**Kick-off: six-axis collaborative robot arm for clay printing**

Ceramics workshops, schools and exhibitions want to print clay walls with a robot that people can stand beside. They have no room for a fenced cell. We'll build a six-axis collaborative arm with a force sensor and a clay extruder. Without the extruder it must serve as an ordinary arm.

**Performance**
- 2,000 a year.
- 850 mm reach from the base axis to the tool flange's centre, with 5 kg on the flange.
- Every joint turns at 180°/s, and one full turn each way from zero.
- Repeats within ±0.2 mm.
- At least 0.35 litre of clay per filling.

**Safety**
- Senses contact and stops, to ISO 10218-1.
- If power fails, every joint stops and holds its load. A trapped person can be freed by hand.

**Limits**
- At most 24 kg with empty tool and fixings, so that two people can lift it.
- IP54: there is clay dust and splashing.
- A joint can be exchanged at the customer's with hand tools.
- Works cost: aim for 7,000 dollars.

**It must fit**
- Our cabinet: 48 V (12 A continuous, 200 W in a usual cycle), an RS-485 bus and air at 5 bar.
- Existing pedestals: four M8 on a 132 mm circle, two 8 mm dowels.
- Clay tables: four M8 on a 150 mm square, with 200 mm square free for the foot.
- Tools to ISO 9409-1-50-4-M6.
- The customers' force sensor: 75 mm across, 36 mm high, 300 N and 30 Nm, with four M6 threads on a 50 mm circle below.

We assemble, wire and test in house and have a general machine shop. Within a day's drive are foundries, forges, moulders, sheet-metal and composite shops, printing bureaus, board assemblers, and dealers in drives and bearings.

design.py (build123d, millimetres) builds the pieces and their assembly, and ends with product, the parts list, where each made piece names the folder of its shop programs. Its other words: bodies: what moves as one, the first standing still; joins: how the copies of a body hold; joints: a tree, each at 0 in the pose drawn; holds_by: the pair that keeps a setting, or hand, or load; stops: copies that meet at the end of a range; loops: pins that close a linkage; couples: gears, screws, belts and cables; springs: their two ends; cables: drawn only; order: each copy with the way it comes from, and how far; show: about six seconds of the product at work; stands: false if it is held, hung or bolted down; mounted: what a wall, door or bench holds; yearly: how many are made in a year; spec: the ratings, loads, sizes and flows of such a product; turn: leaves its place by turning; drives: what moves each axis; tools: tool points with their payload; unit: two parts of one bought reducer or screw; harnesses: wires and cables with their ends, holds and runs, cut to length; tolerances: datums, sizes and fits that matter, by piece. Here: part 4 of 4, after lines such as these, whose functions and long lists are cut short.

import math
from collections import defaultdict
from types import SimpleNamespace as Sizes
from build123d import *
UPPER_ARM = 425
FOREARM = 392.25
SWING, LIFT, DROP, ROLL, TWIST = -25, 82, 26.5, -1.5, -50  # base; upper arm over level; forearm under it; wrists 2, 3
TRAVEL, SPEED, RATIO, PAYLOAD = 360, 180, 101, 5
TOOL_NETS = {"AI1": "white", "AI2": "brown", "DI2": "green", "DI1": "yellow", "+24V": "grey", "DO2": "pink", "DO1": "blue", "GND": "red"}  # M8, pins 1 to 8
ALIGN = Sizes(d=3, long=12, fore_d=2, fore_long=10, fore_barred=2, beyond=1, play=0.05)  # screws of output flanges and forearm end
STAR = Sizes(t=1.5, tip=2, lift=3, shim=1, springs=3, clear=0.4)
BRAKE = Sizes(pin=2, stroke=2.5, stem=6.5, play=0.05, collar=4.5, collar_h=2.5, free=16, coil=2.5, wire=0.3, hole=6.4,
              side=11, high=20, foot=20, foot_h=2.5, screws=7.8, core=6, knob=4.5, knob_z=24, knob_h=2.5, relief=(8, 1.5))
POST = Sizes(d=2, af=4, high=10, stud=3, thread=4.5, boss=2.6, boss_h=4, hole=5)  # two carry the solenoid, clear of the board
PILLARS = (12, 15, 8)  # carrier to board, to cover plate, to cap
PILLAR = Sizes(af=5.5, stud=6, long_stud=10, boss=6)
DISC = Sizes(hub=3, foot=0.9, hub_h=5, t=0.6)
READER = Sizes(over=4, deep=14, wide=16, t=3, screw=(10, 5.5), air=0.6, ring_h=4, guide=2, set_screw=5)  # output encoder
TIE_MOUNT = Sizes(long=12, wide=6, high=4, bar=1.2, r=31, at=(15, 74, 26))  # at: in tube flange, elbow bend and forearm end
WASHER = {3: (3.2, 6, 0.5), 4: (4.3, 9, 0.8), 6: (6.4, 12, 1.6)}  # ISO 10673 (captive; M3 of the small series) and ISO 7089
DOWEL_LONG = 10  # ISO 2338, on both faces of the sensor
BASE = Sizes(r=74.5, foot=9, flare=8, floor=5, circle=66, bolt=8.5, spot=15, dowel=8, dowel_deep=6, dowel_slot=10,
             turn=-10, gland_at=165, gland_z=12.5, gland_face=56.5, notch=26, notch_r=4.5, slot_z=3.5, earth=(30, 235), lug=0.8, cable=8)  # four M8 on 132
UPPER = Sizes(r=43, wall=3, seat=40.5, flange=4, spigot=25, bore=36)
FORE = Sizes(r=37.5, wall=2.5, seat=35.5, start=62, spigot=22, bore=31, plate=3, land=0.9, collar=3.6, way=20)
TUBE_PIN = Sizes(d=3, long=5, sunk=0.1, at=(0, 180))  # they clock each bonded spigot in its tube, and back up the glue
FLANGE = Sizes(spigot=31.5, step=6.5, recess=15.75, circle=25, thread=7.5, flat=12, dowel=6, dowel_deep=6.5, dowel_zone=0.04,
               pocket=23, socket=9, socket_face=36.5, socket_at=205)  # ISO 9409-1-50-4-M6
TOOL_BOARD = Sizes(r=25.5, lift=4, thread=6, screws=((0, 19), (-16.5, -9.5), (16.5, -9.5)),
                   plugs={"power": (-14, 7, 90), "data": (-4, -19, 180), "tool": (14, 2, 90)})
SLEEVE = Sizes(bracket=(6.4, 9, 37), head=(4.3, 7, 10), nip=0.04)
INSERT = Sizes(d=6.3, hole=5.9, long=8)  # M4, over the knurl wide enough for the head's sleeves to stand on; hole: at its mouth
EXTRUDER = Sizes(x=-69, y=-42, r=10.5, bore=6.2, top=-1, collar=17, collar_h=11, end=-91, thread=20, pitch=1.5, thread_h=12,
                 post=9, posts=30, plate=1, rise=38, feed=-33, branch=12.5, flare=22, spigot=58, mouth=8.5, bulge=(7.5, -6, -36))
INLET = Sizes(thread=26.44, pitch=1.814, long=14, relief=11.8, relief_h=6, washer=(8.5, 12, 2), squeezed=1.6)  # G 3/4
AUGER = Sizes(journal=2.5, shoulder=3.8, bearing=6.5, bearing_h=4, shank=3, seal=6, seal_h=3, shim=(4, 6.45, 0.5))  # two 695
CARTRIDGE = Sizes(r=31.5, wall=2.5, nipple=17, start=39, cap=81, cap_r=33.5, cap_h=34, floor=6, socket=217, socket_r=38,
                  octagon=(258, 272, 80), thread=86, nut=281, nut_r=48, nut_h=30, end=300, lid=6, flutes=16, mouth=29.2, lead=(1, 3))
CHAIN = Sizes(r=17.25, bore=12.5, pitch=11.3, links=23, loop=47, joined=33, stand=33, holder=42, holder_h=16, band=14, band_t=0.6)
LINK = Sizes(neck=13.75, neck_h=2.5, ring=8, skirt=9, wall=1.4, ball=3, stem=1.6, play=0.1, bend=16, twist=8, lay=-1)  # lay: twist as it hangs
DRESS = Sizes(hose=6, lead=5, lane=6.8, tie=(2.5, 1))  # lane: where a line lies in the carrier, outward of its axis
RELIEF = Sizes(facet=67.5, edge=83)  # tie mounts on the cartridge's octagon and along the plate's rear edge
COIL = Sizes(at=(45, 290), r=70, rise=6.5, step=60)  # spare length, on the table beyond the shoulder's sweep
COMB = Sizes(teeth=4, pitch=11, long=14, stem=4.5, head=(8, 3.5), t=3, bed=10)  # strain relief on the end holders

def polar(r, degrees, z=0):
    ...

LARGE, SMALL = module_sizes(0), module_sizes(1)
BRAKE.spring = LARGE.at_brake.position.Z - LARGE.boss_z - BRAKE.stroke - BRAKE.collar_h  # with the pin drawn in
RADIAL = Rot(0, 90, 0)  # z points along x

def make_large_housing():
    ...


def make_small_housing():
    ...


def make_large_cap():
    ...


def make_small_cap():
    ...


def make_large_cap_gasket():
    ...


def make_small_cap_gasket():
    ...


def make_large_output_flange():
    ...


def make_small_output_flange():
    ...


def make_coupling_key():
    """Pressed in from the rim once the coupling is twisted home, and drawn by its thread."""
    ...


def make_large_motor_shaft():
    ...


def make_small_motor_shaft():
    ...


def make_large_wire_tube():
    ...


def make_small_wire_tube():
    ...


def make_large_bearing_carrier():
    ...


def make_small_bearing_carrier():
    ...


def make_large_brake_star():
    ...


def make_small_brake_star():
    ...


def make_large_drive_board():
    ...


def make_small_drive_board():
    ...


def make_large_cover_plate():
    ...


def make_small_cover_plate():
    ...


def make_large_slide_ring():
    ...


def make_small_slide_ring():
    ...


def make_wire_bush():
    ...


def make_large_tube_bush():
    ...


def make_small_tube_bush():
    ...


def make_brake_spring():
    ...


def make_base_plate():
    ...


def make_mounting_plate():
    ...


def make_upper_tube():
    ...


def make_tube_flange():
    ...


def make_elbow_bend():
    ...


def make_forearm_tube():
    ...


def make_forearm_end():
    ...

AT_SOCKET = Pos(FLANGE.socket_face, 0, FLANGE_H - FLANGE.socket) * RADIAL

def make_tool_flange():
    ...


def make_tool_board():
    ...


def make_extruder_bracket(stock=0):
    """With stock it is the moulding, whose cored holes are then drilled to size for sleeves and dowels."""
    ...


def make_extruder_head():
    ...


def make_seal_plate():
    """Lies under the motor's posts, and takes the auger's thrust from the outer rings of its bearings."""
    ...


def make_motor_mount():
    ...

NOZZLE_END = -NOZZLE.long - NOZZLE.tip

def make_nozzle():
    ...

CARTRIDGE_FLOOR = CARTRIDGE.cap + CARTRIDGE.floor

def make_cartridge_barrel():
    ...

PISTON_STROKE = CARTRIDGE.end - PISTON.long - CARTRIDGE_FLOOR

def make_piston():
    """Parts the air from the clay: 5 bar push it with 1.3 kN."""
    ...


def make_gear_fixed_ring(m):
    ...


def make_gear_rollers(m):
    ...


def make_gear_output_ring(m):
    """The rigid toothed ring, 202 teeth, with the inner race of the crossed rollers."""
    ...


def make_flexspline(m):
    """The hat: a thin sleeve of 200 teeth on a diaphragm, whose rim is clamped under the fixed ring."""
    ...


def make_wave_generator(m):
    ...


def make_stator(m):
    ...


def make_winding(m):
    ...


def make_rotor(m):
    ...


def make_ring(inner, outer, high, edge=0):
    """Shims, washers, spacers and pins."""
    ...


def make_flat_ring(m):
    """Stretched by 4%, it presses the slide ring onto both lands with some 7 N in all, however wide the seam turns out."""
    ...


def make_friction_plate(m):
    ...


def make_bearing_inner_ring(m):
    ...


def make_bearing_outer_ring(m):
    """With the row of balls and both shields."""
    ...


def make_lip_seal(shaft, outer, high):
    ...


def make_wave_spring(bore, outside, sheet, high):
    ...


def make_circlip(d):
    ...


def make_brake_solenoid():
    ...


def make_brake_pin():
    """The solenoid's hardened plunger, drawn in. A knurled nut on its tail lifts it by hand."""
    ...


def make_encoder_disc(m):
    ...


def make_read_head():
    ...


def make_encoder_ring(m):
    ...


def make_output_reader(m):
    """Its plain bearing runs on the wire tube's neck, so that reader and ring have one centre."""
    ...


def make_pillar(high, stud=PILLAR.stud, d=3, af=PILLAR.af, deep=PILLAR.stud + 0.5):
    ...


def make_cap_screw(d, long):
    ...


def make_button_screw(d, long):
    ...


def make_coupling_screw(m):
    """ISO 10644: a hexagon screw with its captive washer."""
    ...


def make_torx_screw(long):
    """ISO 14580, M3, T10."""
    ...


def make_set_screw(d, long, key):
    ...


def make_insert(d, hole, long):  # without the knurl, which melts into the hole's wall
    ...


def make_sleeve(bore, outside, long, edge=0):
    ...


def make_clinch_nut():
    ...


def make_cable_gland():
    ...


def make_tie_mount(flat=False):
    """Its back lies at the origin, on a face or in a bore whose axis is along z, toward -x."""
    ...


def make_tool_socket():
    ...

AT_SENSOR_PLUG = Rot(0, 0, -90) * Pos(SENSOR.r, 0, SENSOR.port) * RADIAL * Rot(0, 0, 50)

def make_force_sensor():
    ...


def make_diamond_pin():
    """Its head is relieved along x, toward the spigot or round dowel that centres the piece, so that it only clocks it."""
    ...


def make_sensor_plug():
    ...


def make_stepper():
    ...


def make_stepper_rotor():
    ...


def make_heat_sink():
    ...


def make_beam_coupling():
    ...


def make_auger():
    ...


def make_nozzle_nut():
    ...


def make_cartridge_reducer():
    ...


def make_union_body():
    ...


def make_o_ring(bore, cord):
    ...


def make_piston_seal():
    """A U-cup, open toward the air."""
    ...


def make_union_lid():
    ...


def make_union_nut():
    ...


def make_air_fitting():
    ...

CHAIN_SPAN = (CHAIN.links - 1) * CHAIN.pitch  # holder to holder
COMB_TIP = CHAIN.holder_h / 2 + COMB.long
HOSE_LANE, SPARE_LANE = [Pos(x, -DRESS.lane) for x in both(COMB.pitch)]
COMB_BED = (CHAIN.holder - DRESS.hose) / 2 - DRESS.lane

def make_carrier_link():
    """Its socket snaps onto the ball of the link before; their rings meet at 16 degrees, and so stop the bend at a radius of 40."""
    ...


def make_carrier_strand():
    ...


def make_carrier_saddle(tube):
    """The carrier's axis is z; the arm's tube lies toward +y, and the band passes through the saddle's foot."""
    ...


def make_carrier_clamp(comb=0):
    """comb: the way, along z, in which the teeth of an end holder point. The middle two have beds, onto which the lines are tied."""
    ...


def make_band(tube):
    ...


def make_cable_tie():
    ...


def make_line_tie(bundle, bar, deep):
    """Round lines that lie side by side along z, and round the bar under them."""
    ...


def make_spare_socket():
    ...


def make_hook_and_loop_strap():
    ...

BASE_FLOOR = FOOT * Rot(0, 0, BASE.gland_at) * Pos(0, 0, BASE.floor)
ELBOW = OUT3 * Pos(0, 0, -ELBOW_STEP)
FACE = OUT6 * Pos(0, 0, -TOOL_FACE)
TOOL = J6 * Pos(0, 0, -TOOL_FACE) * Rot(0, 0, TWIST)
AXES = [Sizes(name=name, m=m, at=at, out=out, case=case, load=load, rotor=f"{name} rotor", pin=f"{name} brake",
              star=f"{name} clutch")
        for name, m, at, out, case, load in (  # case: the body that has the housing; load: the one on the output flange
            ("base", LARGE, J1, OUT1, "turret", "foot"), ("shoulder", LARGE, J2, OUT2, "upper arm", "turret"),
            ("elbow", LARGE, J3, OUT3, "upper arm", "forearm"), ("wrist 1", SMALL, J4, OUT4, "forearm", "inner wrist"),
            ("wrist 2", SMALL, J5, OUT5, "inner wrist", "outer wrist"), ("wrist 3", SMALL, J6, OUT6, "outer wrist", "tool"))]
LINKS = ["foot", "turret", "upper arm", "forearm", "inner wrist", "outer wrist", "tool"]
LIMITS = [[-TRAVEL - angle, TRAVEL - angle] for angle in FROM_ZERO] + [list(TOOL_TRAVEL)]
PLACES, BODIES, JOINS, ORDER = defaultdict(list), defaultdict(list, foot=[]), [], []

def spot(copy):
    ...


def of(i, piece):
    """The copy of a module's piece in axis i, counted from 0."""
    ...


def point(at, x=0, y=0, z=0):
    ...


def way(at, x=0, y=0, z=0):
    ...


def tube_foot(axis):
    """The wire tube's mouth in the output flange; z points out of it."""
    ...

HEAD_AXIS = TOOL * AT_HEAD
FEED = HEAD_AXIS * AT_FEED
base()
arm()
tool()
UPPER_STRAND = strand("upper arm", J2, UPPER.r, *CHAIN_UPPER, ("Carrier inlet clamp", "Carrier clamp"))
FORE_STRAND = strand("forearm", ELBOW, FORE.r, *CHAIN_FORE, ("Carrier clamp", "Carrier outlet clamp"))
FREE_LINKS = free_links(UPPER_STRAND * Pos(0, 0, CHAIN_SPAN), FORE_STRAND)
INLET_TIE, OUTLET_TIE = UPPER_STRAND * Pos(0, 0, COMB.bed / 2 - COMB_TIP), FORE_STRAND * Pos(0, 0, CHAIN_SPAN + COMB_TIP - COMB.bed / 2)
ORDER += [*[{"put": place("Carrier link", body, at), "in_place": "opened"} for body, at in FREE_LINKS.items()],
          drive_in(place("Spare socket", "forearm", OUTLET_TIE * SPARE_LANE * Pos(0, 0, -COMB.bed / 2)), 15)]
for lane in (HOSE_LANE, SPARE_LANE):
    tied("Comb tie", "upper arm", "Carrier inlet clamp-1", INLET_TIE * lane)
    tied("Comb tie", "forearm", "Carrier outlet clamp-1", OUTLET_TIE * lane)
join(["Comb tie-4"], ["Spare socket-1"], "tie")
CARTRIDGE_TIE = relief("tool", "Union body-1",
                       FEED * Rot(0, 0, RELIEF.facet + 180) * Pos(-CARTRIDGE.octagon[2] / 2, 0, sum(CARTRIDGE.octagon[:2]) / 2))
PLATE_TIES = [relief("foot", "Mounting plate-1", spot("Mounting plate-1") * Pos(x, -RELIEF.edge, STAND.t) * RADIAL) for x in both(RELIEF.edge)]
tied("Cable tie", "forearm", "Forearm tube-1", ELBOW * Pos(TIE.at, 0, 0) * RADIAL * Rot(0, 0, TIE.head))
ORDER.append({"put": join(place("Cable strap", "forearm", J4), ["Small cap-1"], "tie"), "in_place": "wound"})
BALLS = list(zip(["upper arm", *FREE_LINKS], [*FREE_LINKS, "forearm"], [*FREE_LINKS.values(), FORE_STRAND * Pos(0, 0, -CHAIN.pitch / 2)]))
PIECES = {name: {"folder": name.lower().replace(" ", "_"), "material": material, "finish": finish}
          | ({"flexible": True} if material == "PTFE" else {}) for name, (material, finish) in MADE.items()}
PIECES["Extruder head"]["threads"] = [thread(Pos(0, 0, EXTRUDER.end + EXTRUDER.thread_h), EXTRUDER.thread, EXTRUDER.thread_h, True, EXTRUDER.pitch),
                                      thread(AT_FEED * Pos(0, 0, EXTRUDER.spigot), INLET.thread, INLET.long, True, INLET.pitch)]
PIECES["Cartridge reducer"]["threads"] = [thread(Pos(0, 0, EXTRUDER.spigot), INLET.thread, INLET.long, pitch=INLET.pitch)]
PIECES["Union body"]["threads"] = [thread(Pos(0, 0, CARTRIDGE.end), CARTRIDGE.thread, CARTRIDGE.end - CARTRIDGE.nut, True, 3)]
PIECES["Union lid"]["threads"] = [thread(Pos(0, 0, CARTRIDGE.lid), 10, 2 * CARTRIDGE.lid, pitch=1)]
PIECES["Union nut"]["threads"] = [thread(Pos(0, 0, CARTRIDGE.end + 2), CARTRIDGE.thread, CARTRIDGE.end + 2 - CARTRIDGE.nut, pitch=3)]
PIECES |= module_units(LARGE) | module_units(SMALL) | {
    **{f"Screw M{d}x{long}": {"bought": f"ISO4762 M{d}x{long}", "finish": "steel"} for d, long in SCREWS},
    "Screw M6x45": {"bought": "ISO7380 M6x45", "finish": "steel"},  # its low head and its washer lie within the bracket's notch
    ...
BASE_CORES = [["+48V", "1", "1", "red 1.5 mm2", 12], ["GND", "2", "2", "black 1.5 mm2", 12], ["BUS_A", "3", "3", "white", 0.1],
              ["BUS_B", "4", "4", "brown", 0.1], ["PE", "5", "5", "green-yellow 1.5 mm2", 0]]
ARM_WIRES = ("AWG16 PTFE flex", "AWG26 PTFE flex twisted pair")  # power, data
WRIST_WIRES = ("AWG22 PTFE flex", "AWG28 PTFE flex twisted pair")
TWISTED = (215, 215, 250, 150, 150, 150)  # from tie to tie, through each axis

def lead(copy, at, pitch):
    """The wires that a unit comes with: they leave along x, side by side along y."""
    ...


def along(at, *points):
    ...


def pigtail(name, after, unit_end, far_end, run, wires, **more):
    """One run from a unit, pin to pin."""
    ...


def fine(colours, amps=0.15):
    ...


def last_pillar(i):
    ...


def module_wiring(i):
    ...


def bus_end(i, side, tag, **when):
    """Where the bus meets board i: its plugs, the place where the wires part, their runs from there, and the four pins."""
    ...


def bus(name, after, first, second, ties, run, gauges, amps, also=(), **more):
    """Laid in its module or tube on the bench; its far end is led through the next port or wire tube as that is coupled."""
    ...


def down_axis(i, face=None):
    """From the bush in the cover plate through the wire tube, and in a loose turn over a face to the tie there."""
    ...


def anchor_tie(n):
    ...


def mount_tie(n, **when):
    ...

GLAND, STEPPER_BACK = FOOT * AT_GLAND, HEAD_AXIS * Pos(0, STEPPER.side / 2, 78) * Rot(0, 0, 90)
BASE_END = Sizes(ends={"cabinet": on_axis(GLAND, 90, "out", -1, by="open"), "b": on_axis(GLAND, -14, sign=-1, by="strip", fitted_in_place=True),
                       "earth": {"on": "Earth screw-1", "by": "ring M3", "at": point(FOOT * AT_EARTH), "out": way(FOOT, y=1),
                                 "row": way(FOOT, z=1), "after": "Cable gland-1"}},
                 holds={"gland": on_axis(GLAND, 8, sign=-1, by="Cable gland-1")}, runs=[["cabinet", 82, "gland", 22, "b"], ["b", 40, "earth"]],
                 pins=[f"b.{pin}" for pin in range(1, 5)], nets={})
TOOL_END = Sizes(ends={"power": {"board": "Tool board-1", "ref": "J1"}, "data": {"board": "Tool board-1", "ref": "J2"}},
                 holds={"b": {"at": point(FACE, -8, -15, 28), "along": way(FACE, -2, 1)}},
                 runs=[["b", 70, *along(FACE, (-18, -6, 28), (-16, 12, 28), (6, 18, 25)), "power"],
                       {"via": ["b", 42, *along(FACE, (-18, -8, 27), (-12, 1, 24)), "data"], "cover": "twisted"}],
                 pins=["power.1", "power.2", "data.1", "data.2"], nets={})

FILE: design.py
HARNESSES = [h for i in range(len(AXES)) for h in module_wiring(i)] + [
    bus("base cable", "Cable gland-1", bus_end(0, "axis", "a", after="@turret"), BASE_END, anchor_tie(1), [*down_axis(0, BASE_FLOOR), 54],
        ARM_WIRES, 12, also=[["PE", "b.5", "earth.1", "1.5 mm2 green-yellow"]],
        cables=[{"kind": "5x0.25 screened robot cable", "d": BASE.cable, "from": "cabinet", "to": "b", "cores": BASE_CORES}]),
    bus("shoulder bus", last_pillar(1), bus_end(1, "axis", "a"), bus_end(0, "port", "b", after="@shoulder module"), anchor_tie(2),
        [*down_axis(1), 33], ARM_WIRES, 12),
    bus("upper arm bus", "Tie mount-2", bus_end(1, "port", "a", after="@upper tube"), bus_end(2, "port", "b", after="@elbow module"),
        mount_tie(1) | mount_tie(2, sign=-1), [47, "mount1", 270, "mount2", 47], ARM_WIRES, 10),
    bus("forearm bus", "Tie mount-3", bus_end(2, "axis", "a", after="@forearm"), bus_end(3, "port", "b", after="@wrist 1 module"),
        mount_tie(3) | mount_tie(4, sign=-1, after="@forearm end"),  # the first is tied in the open bend, before the tube is glued on
        [TWISTED[2], point(tube_foot(AXES[2])), *along(ELBOW, (-14, 8, 24), (5, 18, 2), (40, 22, 0)), "mount3", 254, "mount4", 50], ARM_WIRES, 4),
    bus("wrist 1 bus", last_pillar(3), bus_end(3, "axis", "a"), bus_end(4, "port", "b", after="@wrist 2 module"), anchor_tie(3),
        [*down_axis(3), 22], WRIST_WIRES, 3),
    bus("wrist 2 bus", last_pillar(4), bus_end(4, "axis", "a"), bus_end(5, "port", "b", after="@wrist 3 module"), anchor_tie(4),
        [*down_axis(4), 22], WRIST_WIRES, 1.7),
    bus("tool bus", "@wrist 3 module", bus_end(5, "axis", "a"), TOOL_END, anchor_tie(5), [*down_axis(5), 31], WRIST_WIRES, 0.4),
    pigtail("tool socket", "Tool socket-1", lead("Tool socket-1", FACE * AT_SOCKET * Pos(0, 0, -9) * RADIAL, 0.85),
            {"board": "Tool board-1", "ref": "J3", "fitted_in_place": True}, [18], fine(TOOL_NETS, 0.6))]


def hanging(d, *stops):
    """A line outside the arm, through (body, point) after (body, point)."""
    points = [Vector(*p) for _, p in stops]
    ways = [(points[min(i + 1, len(points) - 1)] - p).normalized() if i == 0 else (p - points[i - 1]).normalized() for i, p in enumerate(points)]
    return {"d": d, "finish": "black rubber",
            "through": [[body, list(p), [round(v, 3) for v in (a + b).normalized()]] for (body, p), a, b in zip(stops, ways, ways[1:] + ways[-1:])]}


def carried(body, *points):
    return [(body, p) for p in points]


def under_tie(body, tie, x=0, sign=1):
    return carried(body, *[point(tie, x, 0, i * sign * TIE_MOUNT.long) for i in (-1, 0, 1)])


def past_nut(x):
    return carried("tool", *along(CARTRIDGE_TIE, (x, 0, -TIE_MOUNT.long), (x, 0, 0), (x, 5, 17)))


def in_carrier(lane):
    """Down the carrier's outer chamber, from the forearm's last holder to beyond the tie on the upper arm's comb."""
    straight = (CHAIN_SPAN, CHAIN_SPAN - CHAIN.pitch, CHAIN.pitch, 0)
    return [*carried("forearm", *[point(FORE_STRAND * lane, z=z) for z in straight]),
            *[(body, point(at * lane, z=CHAIN.pitch / 2)) for body, at in reversed(FREE_LINKS.items())],
            *carried("upper arm", *[point(UPPER_STRAND * lane, z=z) for z in (*straight, -COMB_TIP + COMB.bed, -COMB_TIP)])]


def coiled(start, end, layer):
    """Loose turns between two angles, above so many turns of the other lines."""
    angles = range(start, end + (1 if end > start else -1), COIL.step if end > start else -COIL.step)
    return carried("foot", *[point(Pos(*COIL.at), *polar(COIL.r, a, COIL.rise * (layer + 0.5 + abs(a - end) / 360))) for a in angles])


# The air hose is tied to the cartridge, to both combs of the carrier and to the plate, so that no pull reaches its fitting. It has 0.6 m
# across the wrist, for a quarter turn each way of wrists 1 and 2, and 1.1 m from carrier to plate, where a full turn of the base with
# the shoulder laid over takes 0.9. Sensor and motor lead hang free over 1.8 m or more: the stretched arm takes 1.25, and that turn 0.4.
AIR_HOSE = hanging(
    DRESS.hose, *carried("tool", *along(spot("Air fitting-1") * Rot(0, 0, RELIEF.facet),
                                        (0, 0, 16), (0, 0, 22), (10, 0, 42), (32, 0, 47), (54, 0, 30), (55, 0, 0))),
    *past_nut(-DRESS.lead / 2)[::-1], *carried("tool", (-393, -263, 326), (-356, -275, 328)), ("inner wrist", (-271, -235, 333)),
    *carried("forearm", (-196, -225, 312), (-179, -255, 274), (-207, -285, 238), (-227, -335, 231), (-217, -375, 249), (-182, -352, 276)),
    *under_tie("forearm", OUTLET_TIE * HOSE_LANE, 0, -1)[:2], *in_carrier(HOSE_LANE), ("upper arm", (-171, -26, 130)),
    *carried("turret", (-204, -50, 100), (-187, -70, 82), (-126, -59, 63)),
    *carried("foot", (-104, -40, 42), (-100, 10, 34), (-84, 85, 30)), *coiled(180, -60, 3.2), ("foot", (-14, 100, 26)),
    *under_tie("foot", PLATE_TIES[1], DRESS.lead / 2))
GRIPPER_LEAD = hanging(  # not in use with the extruder
    DRESS.hose, ("forearm", point(spot("Spare socket-1"))), *in_carrier(SPARE_LANE), ("upper arm", (-166, -31, 130)),
    *carried("turret", (-199, -56, 102), (-184, -75, 86), (-123, -65, 64)),
    *carried("foot", (-98, -43, 42), (-93, 10, 34), (-77, 85, 28)), *coiled(180, -60, 2), *under_tie("foot", PLATE_TIES[0], DRESS.lead / 2))
SENSOR_LEAD = hanging(
    DRESS.lead, *carried("tool", *[point(TOOL * AT_SENSOR_PLUG, x, 0, 6) for x in (25, 32)]),
    *carried("turret", (-195, -170, 129), (-178, -125, 98), (-125, -85, 73)),
    *carried("foot", (-87, -72, 42), (-44, -78, 32), (35, -60, 32), (72, 15, 30), (88, 120, 20)),
    *coiled(0, 540, 0), *under_tie("foot", PLATE_TIES[0], -DRESS.hose / 2, -1))
MOTOR_LEAD = hanging(
    DRESS.lead, *carried("tool", *[point(STEPPER_BACK, x) for x in (0, 18)], (-362, -385, 350), (-365, -327, 329), (-391, -275, 337)),
    *past_nut(DRESS.hose / 2), *carried("tool", (-405, -195, 362), (-361, -185, 355)),
    *carried("forearm", (-254, -190, 334), (-196, -170, 283)),
    *carried("turret", (-206, -150, 221), (-189, -120, 132), (-176, -105, 98), (-124, -75, 75)),
    *carried("foot", (-90, -50, 42), (-86, 10, 34), (-70, 85, 36)), *coiled(180, -420, 4.3), ("foot", (-20, 94, 32)),
    *under_tie("foot", PLATE_TIES[1], -DRESS.hose / 2))


def nozzle_at(swing, lift, sink, twist, turns):
    """Joint values that swing the base, set the upper arm to 'lift' and lower the wrist by 'sink', with the nozzle kept down."""
    rise = UPPER_ARM * (polar(1, lift)[1] - polar(1, LIFT)[1])
    drop = math.degrees(math.asin(polar(1, DROP)[1] + (rise + sink) / FOREARM))
    return {"base": swing, "shoulder": lift - LIFT, "elbow": round(LIFT + DROP - lift - drop, 1), "wrist 1": round(DROP - drop, 1),
            "wrist 3": twist, "auger": 360 * turns, "piston": 0.25 * turns}


SHOW = [{"move": nozzle_at(*pose), "seconds": 0.8} for pose in (
    (-20, 72, 90, 15, 0), (20, 48, 90, 0, 3), (60, 70, 90, -15, 6), (20, 48, 84, 15, 9), (-20, 72, 84, 40, 12))]
SHOW += [{"move": dict(zip([a.name for a in AXES], pose)), "seconds": 1.1}
         for pose in ((10, -8, 45, -25, 45, 80), (0,) * 6)]
SHOW += [{"move": {a.pin: BRAKE.stroke for a in AXES}, "seconds": 0.2}]


def copies(piece, shape):
    return [at * shape for at in PLACES[piece]]


if __name__ == "__main__":
    assembly = Compound(children=[
        *copies("Mounting plate", make_mounting_plate()),  # Mounting plate
        *copies("Base plate", make_base_plate()),  # Base plate
        *copies("Upper tube", make_upper_tube()),  # Upper tube
        *copies("Tube flange", make_tube_flange()),  # Tube flange
        *copies("Elbow bend", make_elbow_bend()),  # Elbow bend
        *copies("Forearm tube", make_forearm_tube()),  # Forearm tube
        *copies("Forearm end", make_forearm_end()),  # Forearm end
        *copies("Tool flange", make_tool_flange()),  # Tool flange
        *copies("Tool board", make_tool_board()),  # Tool board
        *copies("Wire bush", make_wire_bush()),  # Wire bush
        *copies("Brake spring", make_brake_spring()),  # Brake spring
        *copies("Extruder bracket", make_extruder_bracket()),  # Extruder bracket
        *copies("Extruder head", make_extruder_head()),  # Extruder head
        *copies("Motor mount", make_motor_mount()),  # Motor mount
        *copies("Nozzle", make_nozzle()),  # Nozzle
        *copies("Cartridge barrel", make_cartridge_barrel()),  # Cartridge barrel
        *copies("Piston", make_piston()),  # Piston
        *copies("Seal plate", make_seal_plate()),  # Seal plate
        *copies("Coupling key", make_coupling_key()),  # Coupling key
        *copies("Large housing", make_large_housing()),  # Large housing
        *copies("Large cap", make_large_cap()),  # Large cap
        *copies("Large cap gasket", make_large_cap_gasket()),  # Large cap gasket
        *copies("Large output flange", make_large_output_flange()),  # Large output flange
        *copies("Large motor shaft", make_large_motor_shaft()),  # Large motor shaft
        *copies("Large wire tube", make_large_wire_tube()),  # Large wire tube
        *copies("Large tube bush", make_large_tube_bush()),  # Large tube bush
        *copies("Large bearing carrier", make_large_bearing_carrier()),  # Large bearing carrier
        *copies("Large brake star", make_large_brake_star()),  # Large brake star
        *copies("Large drive board", make_large_drive_board()),  # Large drive board
        *copies("Large cover plate", make_large_cover_plate()),  # Large cover plate
        *copies("Large slide ring", make_large_slide_ring()),  # Large slide ring
        *copies("Small housing", make_small_housing()),  # Small housing
        *copies("Small cap", make_small_cap()),  # Small cap
        *copies("Small cap gasket", make_small_cap_gasket()),  # Small cap gasket
        *copies("Small output flange", make_small_output_flange()),  # Small output flange
        *copies("Small motor shaft", make_small_motor_shaft()),  # Small motor shaft
        *copies("Small wire tube", make_small_wire_tube()),  # Small wire tube
        *copies("Small tube bush", make_small_tube_bush()),  # Small tube bush
        *copies("Small bearing carrier", make_small_bearing_carrier()),  # Small bearing carrier
        *copies("Small brake star", make_small_brake_star()),  # Small brake star
        *copies("Small drive board", make_small_drive_board()),  # Small drive board
        *copies("Small cover plate", make_small_cover_plate()),  # Small cover plate
        *copies("Small slide ring", make_small_slide_ring()),  # Small slide ring
        *copies("Large flat ring", make_flat_ring(LARGE)),  # Large flat ring
        *copies("Small flat ring", make_flat_ring(SMALL)),  # Small flat ring
        *copies("Large gear fixed ring", make_gear_fixed_ring(LARGE)),  # Large gear fixed ring
        *copies("Large gear rollers", make_gear_rollers(LARGE)),  # Large gear rollers
        *copies("Large gear output ring", make_gear_output_ring(LARGE)),  # Large gear output ring
        *copies("Large flexspline", make_flexspline(LARGE)),  # Large flexspline
        *copies("Large wave generator", make_wave_generator(LARGE)),  # Large wave generator
        *copies("Large stator", make_stator(LARGE)),  # Large stator
        *copies("Large winding", make_winding(LARGE)),  # Large winding
        *copies("Large rotor", make_rotor(LARGE)),  # Large rotor
        *copies("Large bearing inner ring", make_bearing_inner_ring(LARGE)),  # Large bearing inner ring
        *copies("Large bearing outer ring", make_bearing_outer_ring(LARGE)),  # Large bearing outer ring
        *copies("Large motor seal", make_lip_seal(LARGE.journal, LARGE.seal, LARGE.seal_h)),  # Large motor seal
        *copies("Large output seal", make_lip_seal(LARGE.nose, LARGE.nose_seal, LARGE.seal_h)),  # Large output seal
        *copies("Large bearing spring", make_wave_spring(*LARGE.preload[:4])),  # Large bearing spring
        *copies("Large clutch spring", make_wave_spring(*LARGE.clutch[:4])),  # Large clutch spring
        *copies("Large friction plate", make_friction_plate(LARGE)),  # Large friction plate
        *copies("Large clutch washer", make_ring(LARGE.tail + 0.05, LARGE.shim, STAR.shim)),  # Large clutch washer
        *copies("Large cam circlip", make_circlip(2 * LARGE.cam_seat)),  # Large cam circlip
        *copies("Large clutch circlip", make_circlip(2 * LARGE.tail)),  # Large clutch circlip
        *copies("Large encoder disc", make_encoder_disc(LARGE)),  # Large encoder disc
        *copies("Large encoder ring", make_encoder_ring(LARGE)),  # Large encoder ring
        *copies("Large output encoder reader", make_output_reader(LARGE)),  # Large output encoder reader
        *copies("Small gear fixed ring", make_gear_fixed_ring(SMALL)),  # Small gear fixed ring
        *copies("Small gear rollers", make_gear_rollers(SMALL)),  # Small gear rollers
        *copies("Small gear output ring", make_gear_output_ring(SMALL)),  # Small gear output ring
        *copies("Small flexspline", make_flexspline(SMALL)),  # Small flexspline
        *copies("Small wave generator", make_wave_generator(SMALL)),  # Small wave generator
        *copies("Small stator", make_stator(SMALL)),  # Small stator
        *copies("Small winding", make_winding(SMALL)),  # Small winding
        *copies("Small rotor", make_rotor(SMALL)),  # Small rotor
        *copies("Small bearing inner ring", make_bearing_inner_ring(SMALL)),  # Small bearing inner ring
        *copies("Small bearing outer ring", make_bearing_outer_ring(SMALL)),  # Small bearing outer ring
        *copies("Small motor seal", make_lip_seal(SMALL.journal, SMALL.seal, SMALL.seal_h)),  # Small motor seal
        *copies("Small output seal", make_lip_seal(SMALL.nose, SMALL.nose_seal, SMALL.seal_h)),  # Small output seal
        *copies("Small bearing spring", make_wave_spring(*SMALL.preload[:4])),  # Small bearing spring
        *copies("Small clutch spring", make_wave_spring(*SMALL.clutch[:4])),  # Small clutch spring
        *copies("Small friction plate", make_friction_plate(SMALL)),  # Small friction plate
        *copies("Small clutch washer", make_ring(SMALL.tail + 0.05, SMALL.shim, STAR.shim)),  # Small clutch washer
        *copies("Small cam circlip", make_circlip(2 * SMALL.cam_seat)),  # Small cam circlip
        *copies("Small clutch circlip", make_circlip(2 * SMALL.tail)),  # Small clutch circlip
        *copies("Small encoder disc", make_encoder_disc(SMALL)),  # Small encoder disc
        *copies("Small encoder ring", make_encoder_ring(SMALL)),  # Small encoder ring
        *copies("Small output encoder reader", make_output_reader(SMALL)),  # Small output encoder reader
        *copies("Screw M2x4", make_cap_screw(2, 4)),  # Screw M2x4
        *copies("Screw M2x6", make_cap_screw(2, 6)),  # Screw M2x6
        *copies("Screw M2.5x20", make_cap_screw(2.5, 20)),  # Screw M2.5x20
        *copies("Screw M3x3", make_cap_screw(3, 3)),  # Screw M3x3
        *copies("Screw M3x6", make_cap_screw(3, 6)),  # Screw M3x6
        *copies("Screw M3x8", make_cap_screw(3, 8)),  # Screw M3x8
        *copies("Screw M3x10", make_cap_screw(3, 10)),  # Screw M3x10
        *copies("Screw M3x12", make_cap_screw(3, 12)),  # Screw M3x12
        *copies("Screw M3x20", make_cap_screw(3, 20)),  # Screw M3x20
        *copies("Screw M3x25", make_cap_screw(3, 25)),  # Screw M3x25
        *copies("Screw M4x12", make_cap_screw(4, 12)),  # Screw M4x12
        *copies("Screw M4x16", make_cap_screw(4, 16)),  # Screw M4x16
        *copies("Screw M4x20", make_cap_screw(4, 20)),  # Screw M4x20
        *copies("Screw M4x30", make_cap_screw(4, 30)),  # Screw M4x30
        *copies("Screw M6x10", make_cap_screw(6, 10)),  # Screw M6x10
        *copies("Screw M6x45", make_button_screw(6, 45)),  # Screw M6x45
        *copies("Screw M8x20", make_cap_screw(8, 20)),  # Screw M8x20
        *copies("Coupling screw M4", make_coupling_screw(LARGE)),  # Coupling screw M4
        *copies("Coupling screw M3", make_coupling_screw(SMALL)),  # Coupling screw M3
        *copies("Tube pin", make_ring(0, TUBE_PIN.d / 2, TUBE_PIN.long, 0.3)),  # Tube pin
        *copies("Set screw M2", make_set_screw(2, READER.set_screw, 0.9)),  # Set screw M2
        *copies("Set screw", make_set_screw(3, DISC.hub, 1.5)),  # Set screw
        *copies("Clinch nut", make_clinch_nut()),  # Clinch nut
        *copies("Dowel pin", make_ring(0, FLANGE.dowel / 2, DOWEL_LONG, 0.5)),  # Dowel pin
        *copies("Diamond pin", make_diamond_pin()),  # Diamond pin
        *copies("Base dowel", make_ring(0, BASE.dowel / 2, 12, 0.5)),  # Base dowel
        *copies("Insert M3", make_insert(3, 4, 6)),  # Insert M3
        *copies("Insert M4", make_insert(4, INSERT.hole, INSERT.long)),  # Insert M4
        *copies("Washer M4", make_sleeve(*WASHER[4])),  # Washer M4
        *copies("Washer M6", make_sleeve(*WASHER[6])),  # Washer M6
        *copies("Bracket sleeve", make_sleeve(*SLEEVE.bracket, 0.15)),  # Bracket sleeve
        *copies("Head sleeve", make_sleeve(*SLEEVE.head, 0.15)),  # Head sleeve
        *copies("Union seal", make_o_ring(67, 3)),  # Union seal
        *copies("Piston seal", make_piston_seal()),  # Piston seal
        *copies("Earth screw", make_cap_screw(3, 5)),  # Earth screw
        *copies("Sealing washer", make_ring(1.55, 3, WASHER[3][2])),  # Sealing washer
        *copies("Seal shim", make_ring(*AUGER.shim)),  # Seal shim
        *copies("Cartridge washer", make_ring(*INLET.washer)),  # Cartridge washer
        *copies("Tie mount", make_tie_mount()),  # Tie mount
        *copies("Flat tie mount", make_tie_mount(flat=True)),  # Flat tie mount
        *copies("Cap screw", make_torx_screw(8)),  # Cap screw
        *copies("Plug screw", make_torx_screw(4)),  # Plug screw
        *copies("Alignment screw", make_torx_screw(ALIGN.long)),  # Alignment screw
        *copies("Forearm alignment screw", make_set_screw(ALIGN.fore_d, ALIGN.fore_long, 0.9)),  # Forearm alignment screw
        *copies("Carrier pillar", make_pillar(PILLARS[0], PILLAR.long_stud)),  # Carrier pillar
        *copies("Board pillar", make_pillar(PILLARS[1])),  # Board pillar
        *copies("Cap pillar", make_pillar(PILLARS[2])),  # Cap pillar
        *copies("Solenoid post", make_pillar(POST.high, POST.stud, POST.d, POST.af, POST.thread)),  # Solenoid post
        *copies("Motor post", make_pillar(EXTRUDER.posts)),  # Motor post
        *copies("Board spacer", make_ring(1.6, 3, TOOL_BOARD.lift)),  # Board spacer
        *copies("Brake solenoid", make_brake_solenoid()),  # Brake solenoid
        *copies("Brake pin", make_brake_pin()),  # Brake pin
        *copies("Motor encoder head", make_read_head()),  # Motor encoder head
        *copies("Brake knob", make_ring(1, BRAKE.knob, BRAKE.knob_h)),  # Brake knob
        *copies("Cable gland", make_cable_gland()),  # Cable gland
        *copies("Tool socket", make_tool_socket()),  # Tool socket

        *copies("Force sensor", make_force_sensor()),  # Force sensor
        *copies("Sensor plug", make_sensor_plug()),  # Sensor plug
        *copies("Stepper", make_stepper()),  # Stepper
        *copies("Stepper rotor", make_stepper_rotor()),  # Stepper rotor
        *copies("Heat sink", make_heat_sink()),  # Heat sink
        *copies("Beam coupling", make_beam_coupling()),  # Beam coupling
        *copies("Auger", make_auger()),  # Auger
        *copies("Auger seal", make_lip_seal(AUGER.shank, AUGER.seal, AUGER.seal_h)),  # Auger seal
        *copies("Auger bearing inner ring", make_bearing_inner_ring(AUGER)),  # Auger bearing inner ring
        *copies("Auger bearing outer ring", make_bearing_outer_ring(AUGER)),  # Auger bearing outer ring
        *copies("Nozzle nut", make_nozzle_nut()),  # Nozzle nut
        *copies("Cartridge reducer", make_cartridge_reducer()),  # Cartridge reducer
        *copies("Union body", make_union_body()),  # Union body
        *copies("Union lid", make_union_lid()),  # Union lid
        *copies("Union nut", make_union_nut()),  # Union nut
        *copies("Air fitting", make_air_fitting()),  # Air fitting
        *copies("Carrier strand", make_carrier_strand()),  # Carrier strand
        *copies("Carrier link", make_carrier_link()),  # Carrier link
        *copies("Carrier clamp", make_carrier_clamp()),  # Carrier clamp
        *copies("Carrier inlet clamp", make_carrier_clamp(-1)),  # Carrier inlet clamp
        *copies("Carrier outlet clamp", make_carrier_clamp(1)),  # Carrier outlet clamp
        *copies("Upper arm saddle", make_carrier_saddle(UPPER.r)),  # Upper arm saddle
        *copies("Forearm saddle", make_carrier_saddle(FORE.r)),  # Forearm saddle
        *copies("Upper arm band", make_band(UPPER.r)),  # Upper arm band
        *copies("Forearm band", make_band(FORE.r)),  # Forearm band
        *copies("Spare socket", make_spare_socket()),  # Spare socket
        *copies("Comb tie", make_line_tie(DRESS.hose, COMB.stem, COMB_BED)),  # Comb tie
        *copies("Mount tie", make_line_tie(DRESS.hose + DRESS.lead, TIE_MOUNT.wide, TIE_MOUNT.bar)),  # Mount tie
        *copies("Cable tie", make_cable_tie()),  # Cable tie
        *copies("Cable strap", make_hook_and_loop_strap()),  # Cable strap
    ])

product = {
    "name": "UR5 six-axis collaborative robot arm with clay extruder",
    "yearly": 2000,
    "pieces": PIECES,
    "bodies": BODIES,
    "joins": JOINS,
    # The ranges are the controller's. Poses in which the arm would meet itself, the table or its outer leads are kept out by the program.
    "joints": [
        *[{"name": a.name, "type": "hinge", "on": on, "moves": moves, "at": point(a.at), "axis": way(a.at, z=1),
           "range": limits} for a, on, moves, limits in zip(AXES, LINKS, LINKS[1:], LIMITS)],
        *[{"name": a.rotor, "type": "hinge", "on": a.case, "moves": a.rotor, "at": point(a.at), "axis": way(a.at, z=1)} for a in AXES],
        *[{"name": a.pin, "type": "slide", "on": a.case, "moves": a.pin, "at": point(a.at * a.m.at_brake), "axis": way(a.at, z=-1),
           "range": [0, BRAKE.stroke]} for a in AXES],
        *[{"name": a.star, "type": "hinge", "on": a.rotor, "moves": a.star, "at": point(a.at), "axis": way(a.at, z=1),
           "holds_by": [f"{a.m.name} friction plate-{2 * (i % 3) + 2}", of(i, "brake star")]} for i, a in enumerate(AXES)],
        {"name": "auger", "type": "hinge", "on": "tool", "moves": "auger", "at": point(HEAD_AXIS), "axis": way(HEAD_AXIS, z=1)},
        {"name": "piston", "type": "slide", "on": "tool", "moves": "piston", "at": point(FEED), "axis": way(FEED, z=-1),
         "range": [0, PISTON_STROKE], "holds_by": ["Piston seal-1", "Cartridge barrel-1"]},
        *[{"name": link, "type": "ball", "on": held, "moves": link, "at": point(at), "axis": way(at, z=1),
           "range": {"tilt": [-LINK.bend, LINK.bend], "lean": [-LINK.bend, LINK.bend], "turn": [-LINK.twist, LINK.twist]}}
          for held, link, at in BALLS[:CHAIN.joined] + [(behind, before, at) for before, behind, at in BALLS[:CHAIN.joined:-1]]]],
    "loops": [{"between": [before, behind], "type": "ball", "at": point(at), "axis": way(at, z=1)} for before, behind, at in [BALLS[CHAIN.joined]]],
    "stops": [stop for i, a in enumerate(AXES) for stop in (
        {"joint": a.pin, "at": 0, "between": [f"Brake pin-{i + 1}", f"Brake solenoid-{i + 1}"]},
        {"joint": a.pin, "at": BRAKE.stroke, "between": [f"Brake pin-{i + 1}", of(i, "bearing carrier")]})] + [
        {"joint": "piston", "at": 0, "between": ["Piston-1", "Union lid-1"]},
        {"joint": "piston", "at": PISTON_STROKE, "between": ["Piston-1", "Cartridge reducer-1"]}],
    "springs": [{"copy": f"Brake spring-{i + 1}", "from": [a.case, point(a.at * a.m.at_brake)],
                 "to": [a.pin, point(a.at * a.m.at_brake, z=-BRAKE.spring)]} for i, a in enumerate(AXES)],
    # The rigid ring is the output, so the rotor turns with it; at base and shoulder it is the housing that moves.
    "couples": [{"follows": a.rotor, "drive": a.name, "ratio": -RATIO if i < 2 else RATIO, "unit": True,
                 "between": [of(i, "wave generator"), of(i, "flexspline" if i < 2 else "gear output ring")]} for i, a in enumerate(AXES)],
    "drives": [
        *[{"joint": a.name, "by": [of(i, "stator"), of(i, "rotor")], "rated": a.m.rated, "peak": a.m.peak, "speed": SPEED, "brake": True}
          for i, a in enumerate(AXES)],
        *[{"joint": a.pin, "by": [f"Brake solenoid-{i + 1}", f"Brake pin-{i + 1}"], "rated": 0.6, "peak": 1.5, "speed": 200}
          for i, a in enumerate(AXES)],
        {"joint": "auger", "by": ["Stepper-1", "Stepper rotor-1"], "rated": 0.2, "peak": 0.26, "speed": 1800}],
    "tools": [{"on": "Tool flange-1", "at": point(FACE), "payload_kg": PAYLOAD}],
    "harnesses": HARNESSES,
    "cables": [AIR_HOSE, GRIPPER_LEAD, SENSOR_LEAD, MOTOR_LEAD],
    "order": ORDER,
    "show": SHOW,
    # ISO 9409-1: a tool sits on spigot and dowel at once, so the dowel's hole is placed from the spigot.
    "tolerances": {"Tool flange": {
        "general": "ISO 2768-mK", "datums": [[0, FLANGE.circle, 0], [0, FLANGE.spigot, FLANGE.step / 2]],
        "features": [{"at": [0, FLANGE.spigot, FLANGE.step / 2], "size": "h8"},
                     {"at": [FLANGE.circle, 0, FLANGE.dowel_deep / 2], "size": "H7", "position": FLANGE.dowel_zone}]}},
    "stands": False,
    "mounted": ["Mounting plate-1"],
    "spec": {"grams": 18400 + 2000 + 400 + 950, "volts": 48, "watts": 200, "ip": 54,
             "flows": [{"of": "air", "bar": 5, "in": point(FEED, z=CARTRIDGE.end + 20), "out": point(FEED, z=CARTRIDGE.end - 20), "bore": 3.5},
                       {"of": "clay paste", "bar": 5, "in": point(FEED, z=CARTRIDGE_FLOOR + 20),
                        "out": point(HEAD_AXIS, z=EXTRUDER.end + NOZZLE_END + 1), "bore": 2.5}],
             "mates": [["Base plate-1", "PCD 132"], ["Tool flange-1", "PCD 50"]]},
}
